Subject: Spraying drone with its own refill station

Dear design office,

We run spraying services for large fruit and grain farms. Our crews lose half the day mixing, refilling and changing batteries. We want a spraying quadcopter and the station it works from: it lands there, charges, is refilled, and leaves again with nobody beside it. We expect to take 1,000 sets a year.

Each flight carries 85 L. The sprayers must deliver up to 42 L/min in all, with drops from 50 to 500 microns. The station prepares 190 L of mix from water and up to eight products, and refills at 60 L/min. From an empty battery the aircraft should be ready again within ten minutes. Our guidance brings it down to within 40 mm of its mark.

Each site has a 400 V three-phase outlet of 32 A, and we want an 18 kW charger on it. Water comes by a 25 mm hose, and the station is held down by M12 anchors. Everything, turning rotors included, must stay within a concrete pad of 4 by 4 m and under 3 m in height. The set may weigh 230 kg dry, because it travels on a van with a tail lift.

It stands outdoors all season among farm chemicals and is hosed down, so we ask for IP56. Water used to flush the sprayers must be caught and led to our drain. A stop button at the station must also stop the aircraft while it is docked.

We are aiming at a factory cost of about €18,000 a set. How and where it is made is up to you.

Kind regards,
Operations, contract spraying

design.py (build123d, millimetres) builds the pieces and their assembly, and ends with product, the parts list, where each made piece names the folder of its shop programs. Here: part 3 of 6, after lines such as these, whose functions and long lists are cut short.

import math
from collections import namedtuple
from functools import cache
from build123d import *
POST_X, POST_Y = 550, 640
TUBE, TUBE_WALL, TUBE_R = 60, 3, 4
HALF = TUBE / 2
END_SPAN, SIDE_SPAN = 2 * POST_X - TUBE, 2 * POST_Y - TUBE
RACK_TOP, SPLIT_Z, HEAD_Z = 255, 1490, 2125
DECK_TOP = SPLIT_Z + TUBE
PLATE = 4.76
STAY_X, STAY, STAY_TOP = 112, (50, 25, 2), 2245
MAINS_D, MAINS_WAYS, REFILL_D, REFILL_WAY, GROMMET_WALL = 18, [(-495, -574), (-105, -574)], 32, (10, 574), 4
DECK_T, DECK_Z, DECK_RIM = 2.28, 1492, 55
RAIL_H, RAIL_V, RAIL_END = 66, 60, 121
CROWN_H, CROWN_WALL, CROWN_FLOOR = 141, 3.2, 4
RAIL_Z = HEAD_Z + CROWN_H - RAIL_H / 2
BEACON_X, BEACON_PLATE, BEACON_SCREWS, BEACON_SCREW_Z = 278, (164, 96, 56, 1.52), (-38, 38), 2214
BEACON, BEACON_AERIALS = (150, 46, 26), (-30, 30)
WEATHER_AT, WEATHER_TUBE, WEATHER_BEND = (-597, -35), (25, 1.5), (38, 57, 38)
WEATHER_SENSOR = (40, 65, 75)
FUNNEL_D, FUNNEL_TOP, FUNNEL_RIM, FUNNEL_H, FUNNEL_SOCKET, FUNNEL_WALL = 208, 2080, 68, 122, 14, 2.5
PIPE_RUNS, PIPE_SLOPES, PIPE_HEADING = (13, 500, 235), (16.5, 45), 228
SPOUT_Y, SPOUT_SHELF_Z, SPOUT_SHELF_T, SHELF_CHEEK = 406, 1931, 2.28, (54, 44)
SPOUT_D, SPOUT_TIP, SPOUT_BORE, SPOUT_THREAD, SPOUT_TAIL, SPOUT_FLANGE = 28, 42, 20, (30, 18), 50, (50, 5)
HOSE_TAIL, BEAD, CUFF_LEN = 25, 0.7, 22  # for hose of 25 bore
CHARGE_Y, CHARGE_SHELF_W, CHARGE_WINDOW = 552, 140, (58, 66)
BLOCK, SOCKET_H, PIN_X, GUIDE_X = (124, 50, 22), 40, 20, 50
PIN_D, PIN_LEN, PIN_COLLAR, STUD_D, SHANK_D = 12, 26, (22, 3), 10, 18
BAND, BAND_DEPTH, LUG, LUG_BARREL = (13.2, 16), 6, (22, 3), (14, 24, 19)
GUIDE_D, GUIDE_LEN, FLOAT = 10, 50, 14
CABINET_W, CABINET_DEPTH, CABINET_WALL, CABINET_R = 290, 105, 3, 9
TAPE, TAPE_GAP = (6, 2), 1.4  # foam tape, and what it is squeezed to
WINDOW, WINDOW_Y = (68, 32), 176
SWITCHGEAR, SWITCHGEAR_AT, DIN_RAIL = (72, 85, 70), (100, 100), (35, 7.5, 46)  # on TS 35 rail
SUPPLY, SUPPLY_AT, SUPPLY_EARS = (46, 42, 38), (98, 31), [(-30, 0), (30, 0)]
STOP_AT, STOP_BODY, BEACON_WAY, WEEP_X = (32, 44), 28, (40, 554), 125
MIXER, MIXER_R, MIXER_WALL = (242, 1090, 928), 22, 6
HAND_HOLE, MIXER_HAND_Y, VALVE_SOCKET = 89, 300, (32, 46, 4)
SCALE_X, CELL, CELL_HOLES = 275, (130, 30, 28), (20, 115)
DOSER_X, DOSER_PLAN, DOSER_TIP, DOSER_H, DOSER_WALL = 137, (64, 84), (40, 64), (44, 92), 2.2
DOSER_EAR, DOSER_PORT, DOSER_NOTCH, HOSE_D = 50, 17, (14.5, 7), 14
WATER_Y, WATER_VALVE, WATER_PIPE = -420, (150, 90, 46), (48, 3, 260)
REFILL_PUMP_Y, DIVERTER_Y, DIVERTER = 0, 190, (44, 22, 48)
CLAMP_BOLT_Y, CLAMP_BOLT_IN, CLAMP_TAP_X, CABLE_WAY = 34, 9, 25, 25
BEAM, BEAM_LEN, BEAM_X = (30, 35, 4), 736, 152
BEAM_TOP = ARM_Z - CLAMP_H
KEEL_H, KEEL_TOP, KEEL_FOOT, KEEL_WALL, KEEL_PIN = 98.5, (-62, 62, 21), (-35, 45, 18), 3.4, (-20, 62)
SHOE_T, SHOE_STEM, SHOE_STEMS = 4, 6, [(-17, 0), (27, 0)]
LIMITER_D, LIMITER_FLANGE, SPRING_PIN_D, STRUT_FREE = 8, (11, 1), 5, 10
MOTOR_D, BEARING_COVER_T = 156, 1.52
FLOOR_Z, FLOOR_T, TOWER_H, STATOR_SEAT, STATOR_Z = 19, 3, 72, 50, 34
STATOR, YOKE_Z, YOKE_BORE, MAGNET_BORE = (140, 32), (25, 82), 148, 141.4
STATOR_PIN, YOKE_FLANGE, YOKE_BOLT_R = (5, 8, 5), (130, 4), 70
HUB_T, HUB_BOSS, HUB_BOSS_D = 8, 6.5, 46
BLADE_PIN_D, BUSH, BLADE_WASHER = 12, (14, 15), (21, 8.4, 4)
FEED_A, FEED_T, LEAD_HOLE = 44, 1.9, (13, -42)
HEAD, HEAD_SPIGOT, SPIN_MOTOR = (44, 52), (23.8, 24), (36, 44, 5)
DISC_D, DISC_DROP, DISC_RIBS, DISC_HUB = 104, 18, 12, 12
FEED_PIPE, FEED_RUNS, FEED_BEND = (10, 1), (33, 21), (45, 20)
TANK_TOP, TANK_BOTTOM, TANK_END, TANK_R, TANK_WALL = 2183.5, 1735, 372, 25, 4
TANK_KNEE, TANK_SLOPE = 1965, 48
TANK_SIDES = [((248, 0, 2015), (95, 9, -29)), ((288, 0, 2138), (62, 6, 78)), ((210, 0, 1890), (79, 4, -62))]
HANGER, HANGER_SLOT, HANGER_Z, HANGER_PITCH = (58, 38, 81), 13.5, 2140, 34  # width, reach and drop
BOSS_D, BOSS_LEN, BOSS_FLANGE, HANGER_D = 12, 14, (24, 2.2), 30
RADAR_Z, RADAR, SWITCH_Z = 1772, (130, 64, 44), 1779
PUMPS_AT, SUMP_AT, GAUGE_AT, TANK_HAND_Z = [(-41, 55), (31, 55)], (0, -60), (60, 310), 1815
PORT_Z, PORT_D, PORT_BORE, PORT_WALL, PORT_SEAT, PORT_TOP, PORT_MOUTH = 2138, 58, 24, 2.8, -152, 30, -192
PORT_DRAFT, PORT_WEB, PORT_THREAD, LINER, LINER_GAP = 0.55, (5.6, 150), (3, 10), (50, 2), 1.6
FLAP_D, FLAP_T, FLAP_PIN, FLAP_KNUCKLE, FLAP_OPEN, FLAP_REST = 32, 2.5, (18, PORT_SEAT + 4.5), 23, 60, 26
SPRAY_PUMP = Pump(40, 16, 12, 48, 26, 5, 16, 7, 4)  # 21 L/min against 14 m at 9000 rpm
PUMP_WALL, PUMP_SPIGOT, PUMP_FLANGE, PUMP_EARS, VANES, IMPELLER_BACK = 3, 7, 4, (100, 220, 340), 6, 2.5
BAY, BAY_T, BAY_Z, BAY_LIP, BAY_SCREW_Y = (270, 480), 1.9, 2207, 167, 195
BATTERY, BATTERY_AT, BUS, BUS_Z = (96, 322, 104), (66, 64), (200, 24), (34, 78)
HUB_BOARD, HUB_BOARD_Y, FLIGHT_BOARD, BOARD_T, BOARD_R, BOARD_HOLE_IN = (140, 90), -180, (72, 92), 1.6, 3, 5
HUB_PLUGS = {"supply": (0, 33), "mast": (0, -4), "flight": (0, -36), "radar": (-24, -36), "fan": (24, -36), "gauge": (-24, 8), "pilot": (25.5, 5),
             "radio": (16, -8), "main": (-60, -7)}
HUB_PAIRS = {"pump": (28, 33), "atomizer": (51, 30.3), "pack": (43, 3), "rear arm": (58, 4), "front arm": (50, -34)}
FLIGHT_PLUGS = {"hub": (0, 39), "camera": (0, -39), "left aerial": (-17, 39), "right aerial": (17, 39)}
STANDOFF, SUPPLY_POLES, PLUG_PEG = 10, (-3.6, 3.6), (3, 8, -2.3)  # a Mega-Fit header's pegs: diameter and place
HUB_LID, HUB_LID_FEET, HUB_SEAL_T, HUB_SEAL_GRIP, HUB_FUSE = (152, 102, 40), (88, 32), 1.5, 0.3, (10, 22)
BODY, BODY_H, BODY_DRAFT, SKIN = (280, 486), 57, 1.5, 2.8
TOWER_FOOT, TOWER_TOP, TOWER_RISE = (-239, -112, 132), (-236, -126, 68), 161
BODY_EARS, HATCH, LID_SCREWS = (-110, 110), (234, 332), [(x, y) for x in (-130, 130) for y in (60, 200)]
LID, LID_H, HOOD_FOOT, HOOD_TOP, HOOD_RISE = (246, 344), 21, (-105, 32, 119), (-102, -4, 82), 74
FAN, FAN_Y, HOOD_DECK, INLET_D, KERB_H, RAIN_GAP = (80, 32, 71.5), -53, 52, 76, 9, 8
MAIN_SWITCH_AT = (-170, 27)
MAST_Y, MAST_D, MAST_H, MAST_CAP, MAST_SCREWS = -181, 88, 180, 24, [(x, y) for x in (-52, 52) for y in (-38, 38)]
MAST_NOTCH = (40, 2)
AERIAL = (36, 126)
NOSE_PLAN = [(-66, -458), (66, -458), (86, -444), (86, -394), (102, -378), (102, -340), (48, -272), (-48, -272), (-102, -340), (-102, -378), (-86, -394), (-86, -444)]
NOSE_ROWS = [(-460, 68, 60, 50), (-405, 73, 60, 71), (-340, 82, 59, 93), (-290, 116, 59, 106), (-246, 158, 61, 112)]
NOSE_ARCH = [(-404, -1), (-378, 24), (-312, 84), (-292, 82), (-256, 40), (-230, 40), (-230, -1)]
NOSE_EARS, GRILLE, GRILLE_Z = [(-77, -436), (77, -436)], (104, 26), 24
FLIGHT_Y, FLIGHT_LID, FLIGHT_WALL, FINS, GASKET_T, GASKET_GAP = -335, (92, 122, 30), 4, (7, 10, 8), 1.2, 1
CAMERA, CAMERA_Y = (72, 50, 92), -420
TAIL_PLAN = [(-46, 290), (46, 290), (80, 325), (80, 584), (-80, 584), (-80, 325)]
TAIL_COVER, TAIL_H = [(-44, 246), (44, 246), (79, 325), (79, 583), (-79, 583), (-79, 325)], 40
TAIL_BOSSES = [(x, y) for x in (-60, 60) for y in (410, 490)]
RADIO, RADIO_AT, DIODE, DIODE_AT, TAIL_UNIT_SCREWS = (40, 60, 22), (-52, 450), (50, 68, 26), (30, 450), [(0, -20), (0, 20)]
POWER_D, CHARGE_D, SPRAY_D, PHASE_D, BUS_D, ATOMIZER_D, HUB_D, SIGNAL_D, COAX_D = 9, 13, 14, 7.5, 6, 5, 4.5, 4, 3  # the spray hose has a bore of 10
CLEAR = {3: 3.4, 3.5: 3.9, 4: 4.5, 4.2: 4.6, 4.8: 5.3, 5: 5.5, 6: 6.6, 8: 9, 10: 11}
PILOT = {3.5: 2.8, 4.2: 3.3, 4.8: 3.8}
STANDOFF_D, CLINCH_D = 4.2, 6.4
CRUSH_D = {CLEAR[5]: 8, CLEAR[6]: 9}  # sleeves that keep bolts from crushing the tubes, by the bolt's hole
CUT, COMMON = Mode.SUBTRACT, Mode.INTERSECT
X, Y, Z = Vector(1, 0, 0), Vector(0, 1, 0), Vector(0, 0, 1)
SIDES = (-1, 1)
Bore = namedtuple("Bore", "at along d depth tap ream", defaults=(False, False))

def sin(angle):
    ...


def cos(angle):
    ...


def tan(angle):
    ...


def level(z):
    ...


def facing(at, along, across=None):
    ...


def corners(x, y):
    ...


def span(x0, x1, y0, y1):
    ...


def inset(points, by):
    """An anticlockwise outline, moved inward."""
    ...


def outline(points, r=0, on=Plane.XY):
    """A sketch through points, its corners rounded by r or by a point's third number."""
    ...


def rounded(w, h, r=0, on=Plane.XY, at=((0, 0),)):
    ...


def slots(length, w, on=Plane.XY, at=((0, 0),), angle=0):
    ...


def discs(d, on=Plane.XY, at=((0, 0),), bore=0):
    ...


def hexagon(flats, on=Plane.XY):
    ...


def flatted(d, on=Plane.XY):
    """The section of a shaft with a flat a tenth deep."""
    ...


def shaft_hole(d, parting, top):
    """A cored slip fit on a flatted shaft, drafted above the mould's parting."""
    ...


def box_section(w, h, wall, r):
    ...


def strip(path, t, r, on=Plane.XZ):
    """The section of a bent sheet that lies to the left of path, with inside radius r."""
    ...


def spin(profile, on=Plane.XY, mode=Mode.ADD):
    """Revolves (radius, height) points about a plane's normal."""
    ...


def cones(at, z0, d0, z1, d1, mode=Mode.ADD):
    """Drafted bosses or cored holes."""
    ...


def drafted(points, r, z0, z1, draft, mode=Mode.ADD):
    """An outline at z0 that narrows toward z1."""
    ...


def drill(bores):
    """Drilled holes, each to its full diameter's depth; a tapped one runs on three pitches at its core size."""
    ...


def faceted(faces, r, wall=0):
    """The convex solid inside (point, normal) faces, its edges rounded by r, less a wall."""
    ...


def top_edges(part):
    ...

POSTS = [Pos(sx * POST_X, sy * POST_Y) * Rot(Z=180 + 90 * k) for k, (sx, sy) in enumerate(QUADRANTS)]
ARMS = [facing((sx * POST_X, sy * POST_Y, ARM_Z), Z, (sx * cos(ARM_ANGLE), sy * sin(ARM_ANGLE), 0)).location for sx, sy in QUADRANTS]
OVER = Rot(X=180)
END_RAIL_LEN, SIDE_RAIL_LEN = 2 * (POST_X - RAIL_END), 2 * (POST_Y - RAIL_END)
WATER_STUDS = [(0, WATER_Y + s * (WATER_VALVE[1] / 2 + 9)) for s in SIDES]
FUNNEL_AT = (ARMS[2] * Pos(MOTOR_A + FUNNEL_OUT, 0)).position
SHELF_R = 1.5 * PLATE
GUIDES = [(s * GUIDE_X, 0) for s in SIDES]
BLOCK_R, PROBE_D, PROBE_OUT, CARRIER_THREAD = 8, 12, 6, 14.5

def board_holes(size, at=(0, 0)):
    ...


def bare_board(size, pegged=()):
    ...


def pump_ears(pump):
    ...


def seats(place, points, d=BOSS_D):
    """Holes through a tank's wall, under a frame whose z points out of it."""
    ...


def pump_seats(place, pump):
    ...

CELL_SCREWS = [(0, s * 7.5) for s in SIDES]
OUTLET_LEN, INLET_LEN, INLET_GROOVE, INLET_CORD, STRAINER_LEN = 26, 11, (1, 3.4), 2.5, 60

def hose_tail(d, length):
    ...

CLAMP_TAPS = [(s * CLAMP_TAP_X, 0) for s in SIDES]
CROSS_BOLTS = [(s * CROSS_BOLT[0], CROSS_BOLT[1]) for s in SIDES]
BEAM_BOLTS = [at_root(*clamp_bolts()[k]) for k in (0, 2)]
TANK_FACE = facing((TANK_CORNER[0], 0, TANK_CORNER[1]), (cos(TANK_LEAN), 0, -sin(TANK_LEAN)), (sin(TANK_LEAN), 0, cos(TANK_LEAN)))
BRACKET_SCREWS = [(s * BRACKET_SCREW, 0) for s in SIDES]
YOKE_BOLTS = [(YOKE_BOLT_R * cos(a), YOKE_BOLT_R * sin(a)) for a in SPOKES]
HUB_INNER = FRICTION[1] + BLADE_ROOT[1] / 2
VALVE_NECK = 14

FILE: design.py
def make_atomizer_disc(wall=2.2):
    """A flat disc; its ribs form the channels that fling the liquid out. It keeps 16000 rpm up to 2.5 L/min, for drops of 50 microns,
    and runs at 1900 rpm under the full 21 L/min, for drops of 500."""
    r, shaft = DISC_D / 2, SPIN_MOTOR[2]
    with BuildPart() as part:
        spin([(0, 0), (r, 0), (r - 0.1, wall), (shaft / 2 + 2.8, wall, 1), (shaft / 2 + 2.5, DISC_HUB), (0, DISC_HUB)])
        for k in range(DISC_RIBS):
            extrude(outline(span(13, r - 1, -0.7, 0.7), on=level(wall).rotated((0, 0, 360 / DISC_RIBS * k))), 3)
        shaft_hole(shaft, 0, DISC_HUB)
    return part.part


# ================================================================ Spray tank, about the aircraft's axis at the height of the tank's floor
def tank_slope(side, x, z):
    """A frame on the lower front (-1) or rear (1) face, its z pointing out."""
    return facing((x, side * (TANK_END - (TANK_KNEE - z) * tan(TANK_SLOPE)), z), (0, side * cos(TANK_SLOPE), -sin(TANK_SLOPE)), (0, side * sin(TANK_SLOPE), cos(TANK_SLOPE))).location


TANK_ORIGIN, HAND_SEAT, BEAM_FOOT = Pos(Z=TANK_BOTTOM), tank_slope(1, 0, TANK_HAND_Z), BEAM_TOP - BEAM[1]
END_SEATS, (HANGER_X, HANGER_BOLT_Y) = [facing((0, s * TANK_END, HANGER_Z), Y * s, X).location for s in SIDES], BEAM_BOLTS[1]
HANGER_BOSSES = [(s * HANGER_X + t * HANGER_PITCH / 2, 0) for s in SIDES for t in SIDES]
CORNER_SEATS = [arm * TANK_FACE.location for arm in ARMS]
PUMP_SEATS = [facing((x, y, TANK_BOTTOM), -Z, Y).location for x, y in PUMPS_AT]
RADAR_SEAT = tank_slope(-1, 0, RADAR_Z)
RADAR_SCREWS = [(0, s * (RADAR[0] / 2 - 9)) for s in SIDES]
TOP_SEAT, FILL_SEAT, SUMP_SEAT = Pos(Z=TANK_TOP), facing((0, TANK_END, PORT_Z), Y).location, Pos(*SUMP_AT, TANK_BOTTOM) * OVER
(FLANK_X, _, FLANK_Z), FLANK = TANK_SIDES[2]
SWITCH_X = FLANK_X + (FLANK_Z - SWITCH_Z) * FLANK[2] / FLANK[0]
SWITCH_SEATS = [facing((s * SWITCH_X, 0, SWITCH_Z), (s * FLANK[0], *FLANK[1:])).location for s in SIDES]
GAUGES = [(s * GAUGE_AT[0], GAUGE_AT[1]) for s in SIDES]
TANK_OPENINGS = [(seat, BRACKET_SCREWS, BOSS_D) for seat in CORNER_SEATS] + [(RADAR_SEAT, RADAR_SCREWS, BOSS_D), (HAND_SEAT, [(0, 0)], HAND_HOLE),
                                                                               (TOP_SEAT, GAUGES, 20), (FILL_SEAT, [(0, 0)], PORT_BORE + 6), (SUMP_SEAT, [(0, 0)], 30)]
TANK_OPENINGS += [(seat, [(0, 0)], 20) for seat in SWITCH_SEATS] + [(seat, HANGER_BOSSES, BOSS_D) for seat in END_SEATS]
TANK_BORES = [b for seat, points, d in TANK_OPENINGS for b in seats(TANK_ORIGIN.inverse() * seat, points, d)]
TANK_BORES += [b for seat in PUMP_SEATS for b in pump_seats(TANK_ORIGIN.inverse() * seat, SPRAY_PUMP)]


def tank_shape(wall):
    frames = [*CORNER_SEATS, TOP_SEAT, SUMP_SEAT, tank_slope(-1, 0, TANK_KNEE), tank_slope(1, 0, TANK_KNEE)]
    faces = [(f.position, Plane(f).z_dir) for f in frames] + [(Vector(0, s * TANK_END, TANK_KNEE), Y * s) for s in SIDES]
    faces += [(Vector(s * p[0], *p[1:]), Vector(s * n[0], *n[1:])) for p, n in TANK_SIDES for s in SIDES]
    return faceted([(p - Z * TANK_BOTTOM, n) for p, n in faces], TANK_R, wall)


def make_spray_tank(bores=TANK_BORES):
    """The rated 85 L stand 27 mm under the refill port; 114 L would fill it to the roof. It hangs by its end walls, and the pumps draw from its floor."""
    with BuildPart() as part:
        add(tank_shape(0))
        add(tank_shape(TANK_WALL), mode=CUT)
        drill(bores)
    return part.part


def make_tank_hanger():
    """An angle under a side beam's outer bolt, its x pointing away from the tank. The slot takes up the tank's tolerance."""
    w, reach, drop = HANGER
    with BuildPart() as part:
        extrude(strip([(PLATE, -drop), (PLATE, 0), (-reach, 0)], PLATE, SHELF_R), w / 2, both=True)
        extrude(slots(HANGER_SLOT, CLEAR[5], at=[(HANGER_BOLT_Y - TANK_END - BOSS_FLANGE[1], 0)]), -PLATE, mode=CUT)
        extrude(discs(CLEAR[5], Plane.YZ, [(s * HANGER_PITCH / 2, HANGER_Z - BEAM_FOOT) for s in SIDES]), PLATE, mode=CUT)
    return part.part


def port_r(z):
    """The port's outside radius; it is widest at the outlet's height."""
    return PORT_D / 2 + (PORT_TOP - abs(z)) * tan(PORT_DRAFT)


PORT_REACH = SPOUT_Y - TANK_END + 8
PORT_OUTLET = facing((0, 0, 0), -X, Y)
FLAP_AXIS, FLAP_PIN_D = Vector(FLAP_PIN[0], 0, FLAP_PIN[1]), 3
FLAP_STOP = FLAP_AXIS + Vector(-FLAP_REST, 0, PORT_SEAT + FLAP_T + FLAP_PIN_D / 2 - FLAP_PIN[1]).rotate(Axis.Y, FLAP_OPEN)
PORT_BORES = [Bore(at + Y * s * half, Y * -s, FLAP_PIN_D - 0.1, 9) for at, half in ((FLAP_AXIS, 23), (FLAP_STOP, 28)) for s in SIDES]
PORT_SOCKET = SPOUT_D / 2 + 0.1
PORT_CHAMBER = [(0, PORT_TOP), (PORT_D / 2 - PORT_WALL, PORT_TOP), (PORT_D / 2 - PORT_WALL - (PORT_TOP - PORT_MOUTH) * tan(PORT_DRAFT), PORT_MOUTH + 5),
                (PORT_SOCKET + PORT_WALL + 0.3, PORT_MOUTH + 11), (PORT_SOCKET + PORT_WALL - 0.3, PORT_SEAT), (0, PORT_SEAT)]


def port_bore(beyond=0):
    reach = PORT_REACH + beyond
    with BuildPart() as part:
        spin([(0, 20), (PORT_BORE / 2 - 0.4, 20), (PORT_BORE / 2 - 0.4 + (reach - 20) * tan(0.6), reach), (0, reach)], PORT_OUTLET)
    return part.part


def make_refill_port(bores=PORT_BORES):
    """A funnel leads the dock's spout up to a seat, on which the flap lies; the outlet runs to -x into the tank, and a web is welded to its wall."""
    w, socket, (web, web_len) = PORT_WALL, PORT_SOCKET, PORT_WEB
    with BuildPart() as part:
        spin([(0, PORT_MOUTH), *((port_r(z), z) for z in (PORT_MOUTH, 0, PORT_TOP)), (0, PORT_TOP)])
        drafted(span(TANK_END - SPOUT_Y, -socket, -web / 2, web / 2), 0, 0, -web_len, PORT_DRAFT)
        extrude(discs(PORT_BORE + 5.8, PORT_OUTLET), PORT_REACH)
        spin(PORT_CHAMBER, mode=CUT)
        spin([(0, PORT_MOUTH), (port_r(PORT_MOUTH) - w - 0.5, PORT_MOUTH), (socket + 0.22, PORT_MOUTH + 9), (socket - 0.05, PORT_SEAT - w), (PORT_BORE / 2, PORT_SEAT - w), (PORT_BORE / 2, PORT_SEAT), (0, PORT_SEAT)], mode=CUT)
        add(port_bore(1), mode=CUT)
        drill(bores)
    return part.part


def make_port_lid():
    """A screw cap, through which the flap is changed."""
    r, w, skirt = PORT_D / 2, PORT_WALL, PORT_THREAD[1] + LINER_GAP
    with BuildPart() as part:
        spin([(0, 0), (r, 0), (r + 0.15, -skirt), (r + w + 0.2, -skirt), (r + w, w, 1.5), (0, w)])
    return part.part


FLAP_BORES = [Bore(Vector(FLAP_PIN[0], -FLAP_KNUCKLE / 2, FLAP_PIN[1] - PORT_SEAT), Y, 3.2, FLAP_KNUCKLE + 1)]


def make_refill_flap(bores=FLAP_BORES):
    x, z = FLAP_PIN[0], FLAP_PIN[1] - PORT_SEAT
    with BuildPart() as part:
        extrude(discs(FLAP_D), FLAP_T)
        extrude(outline([(x - 8, 0), (x - 1.5, 0), (x + 3.2, z - 2), (x + 3, z + 3.2, 2.8), (x - 3, z + 3.2, 2.8), (x - 8, FLAP_T)], on=Plane.XZ), FLAP_KNUCKLE / 2, both=True)
        drill(bores)
    return part.part


# ================================================================ Fuselage
BATTERIES = [(s * BATTERY_AT[0], BATTERY_AT[1]) for s in SIDES]
BATTERY_SCREWS, BATTERY_SINK = corners(BATTERY[0] / 2 - 14, BATTERY[1] / 2 - 12), 9
BATTERY_MOUNTS = [(x + u, y + v) for x, y in BATTERIES for u, v in BATTERY_SCREWS]
BAY_DEPTH = BEAM_TOP - BAY_Z
BODY_SCREWS, BAY_SCREWS = [(s * BEAM_X, y) for s in SIDES for y in BODY_EARS], corners(BEAM_X, BAY_SCREW_Y)


def make_battery_tray():
    half, length = BAY[0] / 2, BAY[1]
    with BuildPart() as part:
        extrude(strip([(-BAY_LIP, BAY_DEPTH), (-half, BAY_DEPTH), (-half, 0), (half, 0), (half, BAY_DEPTH), (BAY_LIP, BAY_DEPTH)], BAY_T, BAY_T), length / 2, both=True)
        extrude(discs(CLINCH_D, at=BATTERY_MOUNTS), BAY_T, mode=CUT)
        extrude(discs(STANDOFF_D, at=board_holes(HUB_BOARD, (0, HUB_BOARD_Y))), BAY_T, mode=CUT)
        extrude(slots(70, 10, at=[(x, y + v) for x, y in BATTERIES for v in range(-90, 91, 30)]), BAY_T, mode=CUT)
        extrude(discs(PILOT[3.5], at=[(x, HUB_BOARD_Y + y) for x, y in corners(*HUB_LID_FEET)]), BAY_T, mode=CUT)
        extrude(discs(CLEAR[4.2], level(BAY_DEPTH), BODY_SCREWS + BAY_SCREWS), BAY_T, mode=CUT)
    return part.part


BUS_WAYS = {"charge": (0, 9.5), "rear arm": (13, 6.8), "hub": (30, 5), "front arm": (88, 6.8)}  # x and diameter


def make_bus_bar():
    """The leads are soldered into its holes, and plug in at their other ends. It is insulated but for its joints."""
    with BuildPart() as part:
        extrude(rounded(*BUS, 4), PLATE)
        for x, d in BUS_WAYS.values():
            extrude(discs(d, at=sorted({(-x, 0), (x, 0)})), PLATE, mode=CUT)
        extrude(discs(CLEAR[8], at=[(x, 0) for x, _ in BATTERIES]), PLATE, mode=CUT)
    return part.part


def make_hub_board():
    x, y = HUB_PAIRS["atomizer"]
    return bare_board(HUB_BOARD, [(s * x, y) for s in SIDES])


HUB_LEAD_D = {"mast": BUS_D, "pump": BUS_D, "atomizer": ATOMIZER_D}
HUB_WAYS = [(at, HUB_LEAD_D.get(name, SIGNAL_D)) for name, at in HUB_PLUGS.items() if name != "supply"]
HUB_WAYS += [((s * x, y), HUB_LEAD_D.get(name, SIGNAL_D)) for name, (x, y) in HUB_PAIRS.items() for s in SIDES]
SUPPLY_WAYS = [((HUB_PLUGS["supply"][0] + x, HUB_PLUGS["supply"][1]), HUB_D) for x in SUPPLY_POLES]
HUB_ROOM = (HUB_LID[0] - 2 * SKIN, HUB_LID[1] - 2 * SKIN, 7 - SKIN)
HUB_SEAL = (HUB_LID[0] - 11, HUB_LID[1] - 11, 3)


def hub_lid_shape(wall=0):
    w, d, h = HUB_LID
    with BuildPart() as part:
        drafted(corners(w / 2 - wall, d / 2 - wall), 7 - wall, 0, h - wall, 1)
        fillet(top_edges(part), 4 - wall)
    return part.part


def make_hub_lid():
    """Its flange squeezes foam tape on the tray as far as its feet allow."""
    (w, d, h), feet = HUB_LID, corners(*HUB_LID_FEET)
    with BuildPart() as part:
        extrude(rounded(w + 8, d + 8, 11), SKIN)
        extrude(rounded(2 * HUB_LID_FEET[0] + 14, 14, 5, at=[(0, s * HUB_LID_FEET[1]) for s in SIDES]), SKIN)
        cones(feet, -TAPE_GAP, 9, 0, 9.2)
        add(hub_lid_shape())
        add(hub_lid_shape(SKIN), mode=CUT)
        cones(feet, -TAPE_GAP, CLEAR[3.5] + 0.2, SKIN, CLEAR[3.5], CUT)
        for at, lead in HUB_WAYS:
            extrude(discs(lead + 3, level(h), [at]), -SKIN, mode=CUT)
        extrude(slots(2 * SUPPLY_POLES[1] + HUB_D + 3, HUB_D + 3, level(h), [HUB_PLUGS["supply"]]), -SKIN, mode=CUT)
    return part.part


def make_hub_seal():
    """A membrane under the lid's roof; each lead is drawn through it before it gets its plug."""
    with BuildPart() as part:
        extrude(rounded(*HUB_SEAL), HUB_SEAL_T)
        for at, lead in HUB_WAYS + SUPPLY_WAYS:
            extrude(discs(lead - HUB_SEAL_GRIP, at=[at]), HUB_SEAL_T, mode=CUT)
    return part.part


def make_flight_board():
    return bare_board(FLIGHT_BOARD)


def raised(foot, top, z0, z1, wall):
    """A hood between two (y0, y1, half width) plans."""
    with BuildPart() as part:
        loft([outline(span(1.2 * wall - x, x - 1.2 * wall, y0 + wall, y1 - wall), 14 - wall, level(z)) for (y0, y1, x), z in ((foot, z0), (top, z1 - wall))], ruled=True)
        fillet(top_edges(part), 5 - wall)
    return part.part


@cache
def body_shape(wall=0):
    with BuildPart() as part:
        drafted(corners(BODY[0] / 2 - wall, BODY[1] / 2 - wall), 12 - wall, 0, BODY_H - wall, BODY_DRAFT)
        add(raised(TOWER_FOOT, TOWER_TOP, BODY_H - 4, TOWER_RISE, wall))
    return part.part


MAST_SEATS = [(x, MAST_Y + y) for x, y in MAST_SCREWS]
SENSOR_SCREWS = [(s * 26, 0) for s in SIDES]


def screw_bosses(at, z0, z1, size):
    """Bosses that hang from a wall at z1 to their open end at z0, cored for a tapping screw."""
    grow = 2 * abs(z1 - z0) * tan(0.6)
    cones(at, z0, 2 * size, z1, 2 * size + grow)
    cones(at, z0, PILOT[size] + 0.1, z1 - 0.3, PILOT[size] + 0.1 - max(grow, 0.4), CUT)


MAIN_SWITCH_BORE = Bore(Vector(MAIN_SWITCH_AT[1] * tan(BODY_DRAFT) - BODY[0] / 2, *MAIN_SWITCH_AT), Vector(cos(BODY_DRAFT), 0, -sin(BODY_DRAFT)), 22.5, 5)


def make_fuselage(bores=(MAIN_SWITCH_BORE,)):
    notch = [(-108, -1), (108, -1), (105, 49, 8), (-105, 49, 8)]
    with BuildPart() as part:
        extrude(rounded(2 * BEAM_X + 20, 22, 6, at=[(0, y) for y in BODY_EARS]), SKIN)
        add(body_shape())
        add(body_shape(SKIN), mode=CUT)
        extrude(outline(notch, on=Plane.XZ), BODY[1], both=True, mode=CUT)
        extrude(rounded(*HATCH, 6, level(BODY_H), [(0, BATTERY_AT[1])]), -SKIN, mode=CUT)
        for points, z in ((LID_SCREWS, BODY_H), (MAST_SEATS, TOWER_RISE)):
            cones(points, z - 11, 7, z - 1, 7.3)
            cones(points, z - 11, PILOT[3.5] + 0.1, z, PILOT[3.5] - 0.1, CUT)
        extrude(discs(CLEAR[4.2], at=BODY_SCREWS), SKIN, mode=CUT)
        extrude(discs(20, level(TOWER_RISE), [(0, MAST_Y)]), -SKIN, mode=CUT)
        extrude(discs(CLEAR[4], level(TOWER_RISE), [(x, MAST_Y) for x, _ in SENSOR_SCREWS]), -SKIN, mode=CUT)
        drill(bores)
    return part.part


HOOD_Z, RAIN_CAP_Z = LID_H - 7, HOOD_DECK + RAIN_GAP


def hood_plan(z):
    return [foot + (top - foot) * (z - HOOD_Z) / (HOOD_RISE - HOOD_Z) for foot, top in zip(HOOD_FOOT, HOOD_TOP)]


def lid_shape(wall):
    with BuildPart() as part:
        drafted(span(wall - LID[0] / 2, LID[0] / 2 - wall, BATTERY_AT[1] - LID[1] / 2 + wall, BATTERY_AT[1] + LID[1] / 2 - wall), 8 - wall, 0, LID_H - wall, 2)
        fillet(top_edges(part), 4 - wall)
        add(raised(HOOD_FOOT, hood_plan(HOOD_DECK), HOOD_Z, HOOD_DECK, wall))
    return part.part


FAN_SCREWS = corners(FAN[2] / 2, FAN[2] / 2)
FAN_BOSSES, FAN_Z = [(x, FAN_Y + y) for x, y in FAN_SCREWS], HOOD_DECK - SKIN - FAN[1]


def make_battery_cover():
    """The air comes in under the rain cap and over a kerb, passes the packs and leaves by the tray's slots."""
    with BuildPart() as part:
        extrude(rounded(2 * LID_SCREWS[-1][0] + 13, 18, 5, at=[(0, y) for _, y in LID_SCREWS[:2]]), SKIN)
        add(lid_shape(0))
        add(lid_shape(SKIN), mode=CUT)
        extrude(discs(CLEAR[3.5], at=LID_SCREWS), SKIN, mode=CUT)
        cones([(0, FAN_Y)], HOOD_DECK, INLET_D + 2 * SKIN, HOOD_DECK + KERB_H, INLET_D + 2 * SKIN - 0.4)
        cones([(0, FAN_Y)], HOOD_DECK, INLET_D, HOOD_DECK + KERB_H, INLET_D + 0.4, CUT)
        for d, at in ((INLET_D, [(0, FAN_Y)]), (CLEAR[4.2], FAN_BOSSES)):
            extrude(discs(d, level(HOOD_DECK), at), -SKIN, mode=CUT)
    return part.part


def rain_cap_shape(wall=0):
    return raised(hood_plan(RAIN_CAP_Z), HOOD_TOP, RAIN_CAP_Z, HOOD_RISE, wall)

def make_rain_cap():
    """The top of the hood; it stands on the bosses that the fan's screws go into."""
    with BuildPart() as part:
        add(rain_cap_shape())
        add(rain_cap_shape(SKIN), mode=CUT)
        screw_bosses(FAN_BOSSES, HOOD_DECK, HOOD_RISE - 2, 4.2)
    return part.part


def make_radome():
    r, top = MAST_D / 2, MAST_D / 2 - MAST_H * tan(0.6)
    with BuildPart() as part:
        extrude(rounded(2 * MAST_SCREWS[-1][0] + 20, 2 * MAST_SCREWS[-1][1] + 22, 10), 3)
        cones([(0, 0)], 0, 2 * r + 1, MAST_H, 2 * top + 1)
        cones([(0, 0)], 0, 2 * (r - SKIN) + 1, MAST_H, 2 * (top - SKIN) + 1, CUT)
        extrude(discs(CLEAR[3.5], at=MAST_SCREWS), 3, mode=CUT)
    return part.part


MAST_LAP = 7


def make_mast_cap():
    """Its step sits on the radome's rim at z = 0."""
    seat = MAST_D / 2 + 0.6 - (MAST_H - MAST_LAP) * tan(0.6)
    top, (notch, deep) = MAST_CAP - MAST_LAP, MAST_NOTCH
    ceiling = top - deep - 2
    with BuildPart() as part:
        spin([(0, top), (seat + 1.4, top, 4), (seat + 1.8, -MAST_LAP), (seat, -MAST_LAP), (seat - 0.08, 0), (seat - 1.2, 0), (seat - 1.4, ceiling, 1.5), (0, ceiling)])
        for side in (Plane.XZ, Plane.YZ):
            extrude(outline([(-notch / 2, top), (deep - notch / 2, top - deep), (notch / 2 - deep, top - deep), (notch / 2, top)], on=side), MAST_D, both=True, mode=CUT)
    return part.part


FLIGHT_SCREWS = corners(FLIGHT_LID[0] / 2 - 7, FLIGHT_LID[1] / 2 - 6)
CAMERA_SCREWS = [(s * 24, 0) for s in SIDES]
NOSE_BORES = [Bore(Vector(x, y, PLATE), -Z, 4, PLATE + 2, True) for x, y in NOSE_EARS]
NOSE_BORES += [Bore(Vector(x, FLIGHT_Y + y, PLATE), -Z, d, PLATE + 1) for d, at in ((CLEAR[3], FLIGHT_SCREWS), (STANDOFF_D, board_holes(FLIGHT_BOARD))) for x, y in at]


def make_nose_plate(bores=NOSE_BORES):
    holes = [(CLEAR[5], [(x, -y) for x, y in CROSS_BOLTS]), (CLEAR[4], [(x, CAMERA_Y + y) for x, y in CAMERA_SCREWS]), (12, [(0, CAMERA_Y)])]
    with BuildPart() as part:
        extrude(outline(NOSE_PLAN, 6), PLATE)
        for d, at in holes:
            extrude(discs(d, at=at), PLATE, mode=CUT)
        drill(bores)
    return part.part


FLIGHT_ROOM = (FLIGHT_LID[0] - 2 * FLIGHT_WALL, FLIGHT_LID[1] - 24, 19, 7)  # width, length, depth, corner radius
FLIGHT_THREAD, FLIGHT_LEAD_Z = 9, STANDOFF + BOARD_T + 3
# Ways through the end walls: hub and camera, the two aerials, and a vent for the barometer
FLIGHT_WAYS = [(*FLIGHT_PLUGS[name], d) for name, d in (("hub", SIGNAL_D), ("camera", SIGNAL_D), ("left aerial", COAX_D), ("right aerial", COAX_D))]
FLIGHT_WAYS += [(FLIGHT_PLUGS["right aerial"][0], FLIGHT_PLUGS["camera"][1], SIGNAL_D)]
FLIGHT_BORES = [Bore(Vector(x, math.copysign(FLIGHT_LID[1] / 2, y), FLIGHT_LEAD_Z - PLATE - GASKET_GAP), Y * math.copysign(1, -y), d + 4, 13) for x, y, d in FLIGHT_WAYS]
FIN_GAP = 6.35
FIN_SLOTS = [FINS[1] * (k - (FINS[0] - 1) / 2) for k in range(FINS[0])]


def make_flight_lid():
    w, length, h = FLIGHT_LID
    with BuildPart() as part:
        extrude(rounded(w, length, 6), h)
        extrude(rounded(*FLIGHT_ROOM[:2], FLIGHT_ROOM[3]), FLIGHT_ROOM[2], mode=CUT)
        extrude(rounded(FIN_GAP, length + 2, on=level(h), at=[(x, 0) for x in FIN_SLOTS]), -FINS[2], mode=CUT)
        drill([Bore(Vector(x, y), Z, 3, FLIGHT_THREAD, True) for x, y in FLIGHT_SCREWS] + FLIGHT_BORES)
    return part.part


def make_flight_gasket():
    with BuildPart() as part:
        extrude(rounded(*FLIGHT_LID[:2], 6), GASKET_T)
        extrude(rounded(*FLIGHT_ROOM[:2], FLIGHT_ROOM[3]), GASKET_T, mode=CUT)
        extrude(discs(CLEAR[3], at=FLIGHT_SCREWS), GASKET_T, mode=CUT)
    return part.part


NOSE_LEAN = 5
NOSE_FRONT = facing((0, NOSE_ROWS[0][0], 0), (0, -cos(NOSE_LEAN), sin(NOSE_LEAN)), X)


@cache
def nose_shape(wall=0):
    """Lofted along y and cut off at the leaning front and the rear."""
    sections = []
    for y, foot, top, h in NOSE_ROWS:
        lean = math.hypot(1, (foot - top) / h)
        low = foot + (foot - top) * 4 / h - wall * lean
        points = [(-low, -4, 0), (low, -4, 0), (top - wall * lean * 0.75, h - wall * 1.05, 18 - wall), (wall * lean * 0.75 - top, h - wall * 1.05, 18 - wall)]
        sections.append(outline(points, on=Plane.XZ.offset(-y)))
    with BuildPart() as part:
        loft(sections)
        split(bisect_by=NOSE_FRONT.offset(-wall - 0.5), keep=Keep.BOTTOM)
        if not wall:
            split(bisect_by=facing((0, NOSE_ROWS[-1][0] - 0.5, 0), (0, cos(1), sin(1))), keep=Keep.BOTTOM)
    return part.part


def grille_window(deep):
    with BuildPart() as part:
        extrude(rounded(*GRILLE, 10, Plane.XZ.offset(-NOSE_ROWS[0][0] - 9), [(0, GRILLE_Z)]), deep)
    return part.part


def make_nose_cover():
    with BuildPart() as part:
        extrude(rounded(2 * NOSE_EARS[1][0] + 14, 14, 5, at=[(0, NOSE_EARS[1][1])]), SKIN)
        add(nose_shape())
        add(nose_shape(SKIN), mode=CUT)
        extrude(discs(CLEAR[4], at=NOSE_EARS), SKIN, mode=CUT)
        split(bisect_by=Plane.XY)
        extrude(outline(NOSE_ARCH, on=Plane.YZ), 200, both=True, mode=CUT)
        add(grille_window(12), mode=CUT)
    return part.part


GRILLE_T = 0.91


def make_grille():
    w, h = GRILLE
    with BuildPart() as part:
        extrude(rounded(w + 6, h + 8, 10), GRILLE_T)
        extrude(slots(h - 8, 3, at=[(x, 0) for x in range(-42, 43, 7)], angle=90), GRILLE_T, mode=CUT)
    return part.part


TAIL_UNITS = [(x + u, y + v) for x, y in (RADIO_AT, DIODE_AT) for u, v in TAIL_UNIT_SCREWS]


def make_tail_plate():
    with BuildPart() as part:
        extrude(outline(TAIL_PLAN, 8), PLATE)
        extrude(discs(CLEAR[5], at=CROSS_BOLTS + [(x, CHARGE_Y) for x, _ in GUIDES]), PLATE, mode=CUT)
        extrude(discs(CLEAR[4.8], at=TAIL_BOSSES), PLATE, mode=CUT)
        extrude(discs(CLEAR[4], at=TAIL_UNITS), PLATE, mode=CUT)
        extrude(slots(2 * PIN_X + 36, 36, at=[(0, CHARGE_Y)]), PLATE, mode=CUT)
    return part.part


@cache
def tail_shape(wall=0):
    with BuildPart() as part:
        drafted(inset(TAIL_COVER, wall), 12 - wall, 0, TAIL_H - wall, 3)
        fillet(top_edges(part), 7 - wall)
    return part.part


def make_tail_cover():
    notch = [(-30, -1), (30, -1), (28, 26, 6), (-28, 26, 6)]
    with BuildPart() as part:
        add(tail_shape())
        add(tail_shape(SKIN), mode=CUT)
        screw_bosses(TAIL_BOSSES, 0, TAIL_H - 2, 4.8)
        extrude(outline(notch, on=Plane.XZ.offset(1 - TAIL_COVER[0][1])), 10, dir=Y, mode=CUT)
    return part.part


# ================================================================ Bought parts
HEADS = {"ISO4762": {4: (7, 4), 5: (8.5, 5), 6: (10, 6), 8: (13, 8)}, "ISO7380": {4: (7.6, 2.2), 5: (9.5, 2.75), 6: (10.5, 3.3), 8: (14, 4.4)},
         "ISO7045": {3: (5.6, 2.4)}, "TAPPING": {3.5: (6.6, 2.9), 4.2: (8, 3.5), 4.8: (9.1, 4)}}
NUTS = {"ISO10511": {4: (7, 5), 5: (8, 6.2), 6: (10, 7), 8: (13, 9.2)}, "ISO4032": {10: (16, 8.4)}}


@cache
def screw(kind, d, length):
    head, high = HEADS[kind][d]
    tip = (d / 2 - 0.5, 0.5) if kind != "TAPPING" else (0.4, 0.8 * d)
    crown = [(head / 2, high - 0.4), (head / 2 - 0.4, high)] if kind == "ISO4762" else [(head / 2, high * 0.3), (head * 0.3, high)]
    with BuildPart() as part:
        spin([(0, -length), (tip[0], -length), (d / 2, tip[1] - length), (d / 2, 0), (head / 2, 0), *crown, (0, high)])
        extrude(hexagon(d * (0.8 if kind == "ISO4762" else 0.6), level(high)), -high / 2, mode=CUT)
    return part.part


@cache
def nut(kind, d):
    flats, high = NUTS[kind][d]
    with BuildPart() as part:
        extrude(hexagon(flats), high * 0.75 if kind == "ISO10511" else high)
        extrude(discs(flats - 0.6), high)
        extrude(discs(d), high, mode=CUT)
    return part.part


def ring(d, bore, high):
    with BuildPart() as part:
        extrude(discs(d, bore=bore), high)
    return part.part


def turned(*steps, bore=0, start=0):
    """A round part from (diameter, length) steps along z."""
    with BuildPart() as part:
        for d, length in steps:
            extrude(discs(d, level(start), bore=bore), length)
            start += length
    return part.part


def o_ring(bore, cord):
    with BuildPart() as part:
        Torus((bore + cord) / 2, cord / 2)
    return part.part


def unit(size, taps=(), d=5, r=4, depth=12):
    """A sealed box that stands on z = 0, tapped from below."""
    with BuildPart() as part:
        extrude(rounded(*size[:2], r), size[2])
        if taps:
            extrude(discs(d, at=taps), depth, mode=CUT)
    return part.part


def tube_plug():
    with BuildPart() as part:
        extrude(rounded(TUBE, TUBE, TUBE_R), 3)
        extrude(box_section(TUBE - 2 * TUBE_WALL, TUBE - 2 * TUBE_WALL, 2, 1), -8)
    return part.part


def cable_bush(hole, length, wall=2, grip=0.15):
    """Barbed, and pushed into its hole up to its flange."""
    return turned((hole + grip, length), (hole + 3 * wall, wall), bore=hole - 2 * wall, start=-length)


def grommet(bore):
    return turned((bore + 4 * GROMMET_WALL, 2), (bore + 2 * GROMMET_WALL, DECK_T), (bore + 2.6 * GROMMET_WALL, 2), bore=bore, start=-2)


def crush_sleeve(bolt, length):
    return turned((CRUSH_D[CLEAR[bolt]] + 0.16, length), bore=bolt + 0.3, start=-length)


def tank_boss(d=BOSS_FLANGE[0], collar=BOSS_FLANGE[1]):
    """Its flange is welded to the tank's wall, which lies under z = 0; it is closed at its inner end."""
    with BuildPart() as part:
        add(turned((BOSS_D, BOSS_LEN + 2), (d, collar), start=-BOSS_LEN - 2))
        extrude(discs(5, level(collar)), -BOSS_LEN - collar, mode=CUT)
    return part.part


def hose_cuff(tail, hose=0):
    """The end of a hose on its tail, with the clamp; or a sleeve that steps down to a thinner hose."""
    with BuildPart() as part:
        add(turned((tail + 7, 6), (tail + 8.5, 7), (tail + 7, CUFF_LEN - 13), bore=tail, start=-CUFF_LEN))
        if hose:
            add(turned((hose + 6, 4), (hose + 7.5, 7), (hose + 6, 3), bore=hose))
    return part.part


def hand_hole():
    """Its flange is welded to the tank; the lid is drawn screwed on."""
    with BuildPart() as part:
        add(turned((HAND_HOLE, 6), (HAND_HOLE + 24, 4), (HAND_HOLE + 14, 14), start=-6))
        extrude(discs(HAND_HOLE - 6, level(-6)), 21, mode=CUT)
    return part.part


def valve_socket():
    """It ends flush with the inside of the floor."""
    d, flange, h = VALVE_SOCKET
    return turned((d, MIXER_WALL), (flange, h), bore=25, start=-MIXER_WALL)


def pump_socket(pump):
    """Its O-ring seals round the pump's inlet, whatever the bosses' height. The strainer's windows hold a 50 mesh, which is not drawn"""
    r = pump.bore / 2
    with BuildPart() as part:
        spin([(r + 2.1, BOSS_FLANGE[1]), (r + 12, BOSS_FLANGE[1]), (r + 12, 0), (r + 6, 0), (r + 6, -STRAINER_LEN), (0, -STRAINER_LEN), (0, 2 - STRAINER_LEN),
              (r + 4, 2 - STRAINER_LEN), (r + 4, -8), (r + 2.1, -8)])
        extrude(discs(2 * r + 7.6, level(-INLET_GROOVE[0])), -INLET_GROOVE[1], mode=CUT)
        for side in (Plane.XZ, Plane.YZ):
            extrude(rounded(1.1 * r + 2, STRAINER_LEN - 12, on=side, at=[(0, -STRAINER_LEN / 2 - 3)]), r + 7, both=True, mode=CUT)
    return part.part


def diverter_valve():
    """It sends the pump's flow on to the spout, or back into the tank as a jet that stirs the batch."""
    d, drop, reach = DIVERTER
    with BuildPart() as part:
        add(turned((25, MIXER_WALL + VALVE_SOCKET[2]), (d, 2 * drop + 2 - VALVE_SOCKET[2]), (d + 6, 58), start=-MIXER_WALL))
        for s in SIDES:
            spin(hose_tail(HOSE_TAIL, reach), facing((0, 0, drop), Y * s))
        extrude(discs(SPOUT_BORE, facing((0, 0, drop), Y)), reach, both=True, mode=CUT)
        extrude(discs(14, level(-MIXER_WALL)), drop + MIXER_WALL, mode=CUT)
    return part.part


def cable_lug(angled):
    (w, t), (d, length, reach) = LUG, LUG_BARREL
    with BuildPart() as part:
        extrude(outline([(-w / 2, -w / 2, 6), (reach + d / 2, -w / 2, 6), (reach + d / 2, w / 2, 6), (-w / 2, w / 2, 6)]), t)
        extrude(discs(d, facing((reach, 0, 0), Z) if angled else facing((reach - 5, 0, d / 2), X)), length)
        extrude(discs(STUD_D + 0.5), t, mode=CUT)
    return part.part


def control_supply():
    with BuildPart() as part:
        add(unit(SUPPLY))
        extrude(rounded(2 * SUPPLY_EARS[1][0] + 12, 14, 3), 3)
        extrude(discs(CLEAR[4], at=SUPPLY_EARS), 3, mode=CUT)
    return part.part


def tape_frame(w, h, r, across, high):
    """Foam tape, laid in a closed frame of this inside size."""
    with BuildPart() as part:
        extrude(box_section(w + 2 * across, h + 2 * across, across, r + across), high)
    return part.part


def cable_seal(bore, wall, lip=2):
    """A grommet for a hole 4 wider than its cable, in a wall that lies under z = 0."""
    return turned((bore + 5.5, 1.5), (bore + 4, wall), (bore + 7, lip), bore=bore, start=-wall - 1.5)


def din_rail():
    w, h, length = DIN_RAIL
    with BuildPart() as part:
        extrude(strip([(-w / 2, h - 1), (-13.5, h - 1), (-13.5, 0), (13.5, 0), (13.5, h - 1), (w / 2, h - 1)], 1, 0.5, Plane.YZ), length / 2, both=True)
        extrude(slots(36, CLEAR[4.8]), 1, mode=CUT)
    return part.part


def rail_unit():
    """Four modules wide; z = 0 is the rail's foot, and its clips lie behind the rail's lips."""
    w, h, _ = DIN_RAIL
    with BuildPart() as part:
        extrude(rounded(*SWITCHGEAR[:2], 2, level(h - 5)), SWITCHGEAR[2])
        extrude(rounded(SWITCHGEAR[0], w - 1.2), h, mode=CUT)
        extrude(rounded(SWITCHGEAR[0], w, on=level(h)), -1, mode=CUT)
    return part.part


def contact_band():
    """Slit, so that it curls up to pass the sleeve's mouth; its louvres are drawn 0.2 into the pin."""
    with BuildPart() as part:
        add(ring(BAND[0], PIN_D - 0.4, BAND[1] - 0.2))
        extrude(outline(span(0, BAND[0], -2, 2)), BAND[1], mode=CUT)
    return part.part


def pilot_contact(tip=1.5):
    """Its five probes are drawn pressed: ground, seated, halt and the CAN pair."""
    with BuildPart() as part:
        extrude(discs(PROBE_D + 0.16, level(-tip)), tip - BLOCK[2] - PROBE_OUT)
        extrude(discs(1.5, at=[(3.5 * cos(a), 3.5 * sin(a)) for a in range(0, 360, 72)]), -tip)
    return part.part


def ring_terminal(bore):
    return ring(bore + 5.5, bore + 0.4, 1)


def spring_pin(length):
    return turned((SPRING_PIN_D + 0.1, length), bore=SPRING_PIN_D - 2, start=-length / 2)


def sleeve_nut():
    """It stops a millimetre short of the lower ear's face, so that its screw sets the blade's friction."""
    length = 2 * (HUB_INNER + HUB_T) - 1
    with BuildPart() as part:
        add(turned((BLADE_PIN_D - 0.03, length), (20, 5), start=-length))
        extrude(discs(8, level(-length)), 17, mode=CUT)
        extrude(hexagon(6, level(5)), -4, mode=CUT)
    return part.part


def load_cell():
    """Its fixed end stands on z = 0, and its live end carries the tray."""
    length, w, h = CELL
    x0, x1 = -CELL_HOLES[0], length - CELL_HOLES[0]
    with BuildPart() as part:
        extrude(outline([(x0, 0), (15, 0), (15, 3), (x1, 3), (x1, h), (x1 - 32, h), (x1 - 32, h - 3), (x0, h - 3)], on=Plane.XZ), w / 2, both=True)
        extrude(slots(44, 14, Plane.XZ, [((x0 + x1) / 2, h / 2)]), w, both=True, mode=CUT)
        extrude(discs(6, at=[(x + reach, y) for x, y in CELL_SCREWS for reach in (0, CELL_HOLES[1] - CELL_HOLES[0])]), h, mode=CUT)
    return part.part


DOSER_BARB = 36


def dosing_pump():
    with BuildPart() as part:
        extrude(rounded(DOSER_TIP[0] - 6, DOSER_TIP[1] - 6, 11), DOSER_H[1] - DOSER_WALL)
        extrude(discs(HOSE_D + 2, at=[(0, s * DOSER_PORT) for s in SIDES]), DOSER_H[1] + DOSER_BARB)
    return part.part


def hose_clip():
    """It closes round both hose ends of a dosing pump."""
    with BuildPart() as part:
        extrude(slots(2 * DOSER_PORT + HOSE_D + 14, HOSE_D + 12, angle=90), 10)
        extrude(discs(HOSE_D + 2, at=[(0, s * DOSER_PORT) for s in SIDES]), 10, mode=CUT)
    return part.part


def water_valve():
    w, d, h = WATER_VALVE
    with BuildPart() as part:
        extrude(rounded(w, d, 10), h)
        extrude(rounded(24, d + 34, 6), 3)
        extrude(discs(CLEAR[4.2], at=[(x, y - WATER_Y) for x, y in WATER_STUDS]), 3, mode=CUT)
        extrude(discs(WATER_PIPE[0] + 0.1, level(h)), -20, mode=CUT)
    return part.part


def drain_valve():
    with BuildPart() as part:
        spin([(10, -MIXER_WALL), (12.5, -MIXER_WALL), (12.5, VALVE_SOCKET[2]), (22, VALVE_SOCKET[2]), (22, 110), (30, 115), (30, 225), (19, 292), (10, 292)])
    return part.part


def pump_motor(pump):
    with BuildPart() as part:
        extrude(discs(pump.motor_d), pump.motor_len)
        fillet(top_edges(part), 4)
        extrude(discs(pump.wheel + 16), 3)
        extrude(discs(13, at=pump_ears(pump)), 3)
        extrude(discs(CLEAR[5], at=pump_ears(pump)), 3, mode=CUT)
        extrude(discs(pump.shaft + 0.1), pump.motor_len - 8, mode=CUT)
    return part.part


def shaft_thread(out, d):
    return -out, -out - NUTS["ISO10511"][d][1] - 1


def motor_shaft(d, inside, out, flat, thread_d):
    """It leaves the motor's face at z = 0, and ends in a flat and a thread."""
    start, end = shaft_thread(out, thread_d)
    with BuildPart() as part:
        extrude(discs(d, level(inside)), flat - inside - out)
        extrude(flatted(d, level(flat - out)), -flat)
        extrude(discs(thread_d, level(start)), end - start)
    return part.part


def shaft_out(pump):
    return PUMP_FLANGE + PUMP_SPIGOT + 1 + pump.hub


def pump_shaft(pump):
    return motor_shaft(pump.shaft, pump.motor_len - 8.1, shaft_out(pump), pump.hub, pump.nut)


def stator():
    """Its slots, through which the air also passes, are not drawn"""
    (d, stack), bore = STATOR, (STATOR_SEAT + 0.05) / 2
    with BuildPart() as part:
        spin([(bore, 0.5), (bore + 0.5, 0), (32, 0), (32, 12), (48, 12), (48, -2, 3), (d / 2 - 3, -2, 3), (d / 2 - 3, 4), (d / 2, 4), (d / 2, 4 + stack), (d / 2 - 3, 4 + stack),
              (d / 2 - 3, stack + 10, 3), (48, stack + 10, 3), (48, 20), (32, 20), (32, stack + 8), (bore, stack + 8)])
        extrude(rounded(9, STATOR_PIN[0] + 0.05, at=[(STATOR_SEAT / 2, 0)]), 2 * STATOR_PIN[2], mode=CUT)
        extrude(discs(13, at=[(40 * cos(a), 40 * sin(a)) for a in range(0, 360, 30)]), stack, mode=CUT)
    return part.part


def magnet_yoke():
    (low, high), r = YOKE_Z, MOTOR_D / 2
    with BuildPart() as part:
        spin([(YOKE_BORE / 2, low), (r - 1, low), (r, low + 1), (r, high), (YOKE_BORE / 2, high)])
        extrude(discs(YOKE_BORE, level(STATOR_Z + 3), bore=MAGNET_BORE), STATOR[1] + 2)
        extrude(discs(YOKE_BORE, level(high), bore=YOKE_FLANGE[0]), -YOKE_FLANGE[1])
        extrude(discs(4, level(high), YOKE_BOLTS), -YOKE_FLANGE[1] - 1, mode=CUT)
    return part.part


VALVE_UP, VALVE_DOWN = 84, 12


def feed_valve():
    """Its neck passes the bracket and grips the feed pipe; the hose is pushed in on top."""
    pipe = FEED_PIPE[0] / 2 - 0.08
    with BuildPart() as part:
        spin([(pipe, -VALVE_DOWN), (VALVE_NECK / 2, -VALVE_DOWN), (VALVE_NECK / 2, 0), (10, 0), (10, 10), (7, 12), (7, 42), (12, 50), (12, 68), (10, 72), (10, VALVE_UP),
              (4, VALVE_UP), (4, -FEED_T), (pipe, -FEED_T)])
    return part.part


def aerial():
    d, h = AERIAL
    with BuildPart() as part:
        extrude(discs(d), h)
        fillet(top_edges(part), 4)
        cones([(0, 0)], 0, d + 3, 24, d)
        extrude(slots(2 * CLAMP_TAP_X + 20, d + 6), 4)
        extrude(discs(CLEAR[5], at=CLAMP_TAPS), 4, mode=CUT)
    return part.part


def ground_radar():
    """A wedge, whose antenna face looks straight down."""
    w, d, h = RADAR
    with BuildPart() as part:
        extrude(outline([(-d / 2, 0), (d / 2, 0), (d / 2, h, 6), (d / 2 - 18, h + 14, 6), (-d / 2, 8, 4)], on=Plane.XZ), w / 2 - 18, both=True)
        extrude(rounded(22, w, 6), 3)
        extrude(discs(CLEAR[5], at=RADAR_SCREWS), 3, mode=CUT)
    return part.part


def pilot_camera():
    w, d, h = CAMERA
    with BuildPart() as part:
        add(unit((w, d, h - 34), CAMERA_SCREWS, 4, 8))
        extrude(slots(w + 16, 34, Plane.XZ, [(0, h - 17)]), d / 2, both=True)
        extrude(discs(22, Plane.XZ, [(x, h - 17) for x in (-27, 0, 27)]), -d / 2 - 3)
    return part.part


def beacon():
    with BuildPart() as part:
        add(unit(BEACON, [(s * 60, 0) for s in SIDES], 4))
        extrude(discs(7, at=[(x, 0) for x in BEACON_AERIALS]), -36)
    return part.part


def weather_sensor():
    d, up, down = WEATHER_SENSOR
    with BuildPart() as part:
        extrude(discs(d, level(-down)), up + down)
        fillet(part.edges().filter_by(GeomType.CIRCLE), 10)
        extrude(discs(WEATHER_TUBE[0], Plane.YZ), -d / 2 - 1)
        extrude(discs(WEATHER_TUBE[0] - 2 * WEATHER_TUBE[1] - 0.1, Plane.YZ), -d / 2 - 19)
    return part.part


def battery():
    """The air channels between its cells are not drawn"""
    w, length, h = BATTERY
    with BuildPart() as part:
        add(unit(BATTERY, BATTERY_SCREWS, CLEAR[5], 6, h))
        extrude(discs(10, level(h), BATTERY_SCREWS), -BATTERY_SINK, mode=CUT)
        extrude(discs(8, Plane.XZ.offset(length / 2), [(0, z) for z in BUS_Z]), -16, mode=CUT)
    return part.part


def fan():
    side, h, _ = FAN
    with BuildPart() as part:
        extrude(rounded(side, side, 5), h)
        extrude(discs(side - 4, level(3), bore=32), h, mode=CUT)
        extrude(discs(CLEAR[4.2], at=FAN_SCREWS), h, mode=CUT)
        extrude(rounded(26, 26, 8, at=corners(17, 17)), 3, mode=CUT)
    return part.part


def terminal_cap():
    with BuildPart() as part:
        extrude(discs(21), 8)
        extrude(discs(17.9), 6.6, mode=CUT)
    return part.part


def keel_shoe():
    """It slides on the dock's ramps with a friction of 0.1; they need less than 0.18."""
    x0, x1, w = KEEL_FOOT
    with BuildPart() as part:
        extrude(outline(span(x0, x1, -w, w), 7), SHOE_T)
        fillet(top_edges(part), 3)
        extrude(discs(SHOE_STEM + 0.16, at=SHOE_STEMS), -2 * KEEL_WALL)
    return part.part


def push_button():
    return turned((22, STOP_BODY), (30, 4), (28, 6), start=-STOP_BODY)


def display():
    with BuildPart() as part:
        extrude(rounded(WINDOW[0] + 16, WINDOW[1] + 16, 3), -8)
        extrude(rounded(WINDOW[0] - 0.4, WINDOW[1] - 0.4, 4), CABINET_WALL)
    return part.part


def shoulder_screw():
    return turned((8, 13), (GUIDE_D - 0.03, GUIDE_LEN), (16, 7), start=-GUIDE_LEN - 13)


def locknut(d, flats, high):
    with BuildPart() as part:
        extrude(hexagon(flats), high)
        extrude(discs(d), high, mode=CUT)
    return part.part


# ================================================================ Places
AT, SHAPES, COPIES = {}, {}, {}


def copies(name, shape, places):
    """Copies of a piece; their places are kept for the joins and the order of assembly."""
    AT[name], SHAPES[name] = list(places), shape
    placed = [place * shape for place in AT[name]]
    COPIES.update({f"{name}-{k + 1}": copy for k, copy in enumerate(placed)})
    return placed


def on(frames, *places):
    return [frame * place for frame in frames for place in places]


def spots(points, z=0, turn=Pos()):
    return [Pos(x, y, z) * turn for x, y in points]


def heads(bores, lift=0):
    """Screws that bear on the mouths of these holes, or so far above them."""
    return [facing(b.at - b.along * lift, -b.along).location for b in bores]


def lay(at, along, across):
    return facing(at, along, across).location


def across(z, y):
    return lay((-END_SPAN / 2, y, z), X, Y)


def lengthwise(z, x, length=SIDE_SPAN):
    return lay((x, length / 2, z), -Y, X)


def gussets(z, up):
    return on(POSTS, *[lay(way * HALF + Z * z, way.cross(Z * up), way) for way in (-X, -Y)])


RACK_Z, DECK_RAIL_Z, TOP_Y, TOP_X = RACK_TOP - HALF, SPLIT_Z + HALF, POST_Y + RAIL_V, POST_X + RAIL_V
LOWER_POSTS, UPPER_POSTS, HEAD_SEATS = (on(POSTS, Pos(Z=z)) for z in (PLATE, SPLIT_Z, HEAD_Z))
FRONT_TOP, REAR_TOP = (lay((s * END_RAIL_LEN / 2, s * TOP_Y, RAIL_Z), X * -s, Y * -s) for s in SIDES)
SIDE_TOPS = [lay((s * TOP_X, -s * SIDE_RAIL_LEN / 2, RAIL_Z), Y * s, X * -s) for s in SIDES]
STAYS = [Pos(s * STAY_X, STAY[1] / 2 - POST_Y - HALF, DECK_TOP) for s in SIDES]
COLUMN = Pos(0, POST_Y, DECK_TOP)
BEACON_SEAT = Pos(BEACON_X, -TOP_Y - HALF - BEACON_PLATE[3], HEAD_Z + CROWN_H - BEACON_PLATE[1])
WEATHER_SEAT = Pos(*WEATHER_AT, RAIL_Z - RAIL_H / 2) * Rot(Z=180)
FUNNELS = [Pos(s * FUNNEL_AT.X, FUNNEL_AT.Y, FUNNEL_TOP) for s in (1, -1)]
PIPES = [funnel * Pos(Z=-FUNNEL_H - 2) * Rot(Z=heading) for funnel, heading in zip(FUNNELS, (PIPE_HEADING, 180 - PIPE_HEADING))]
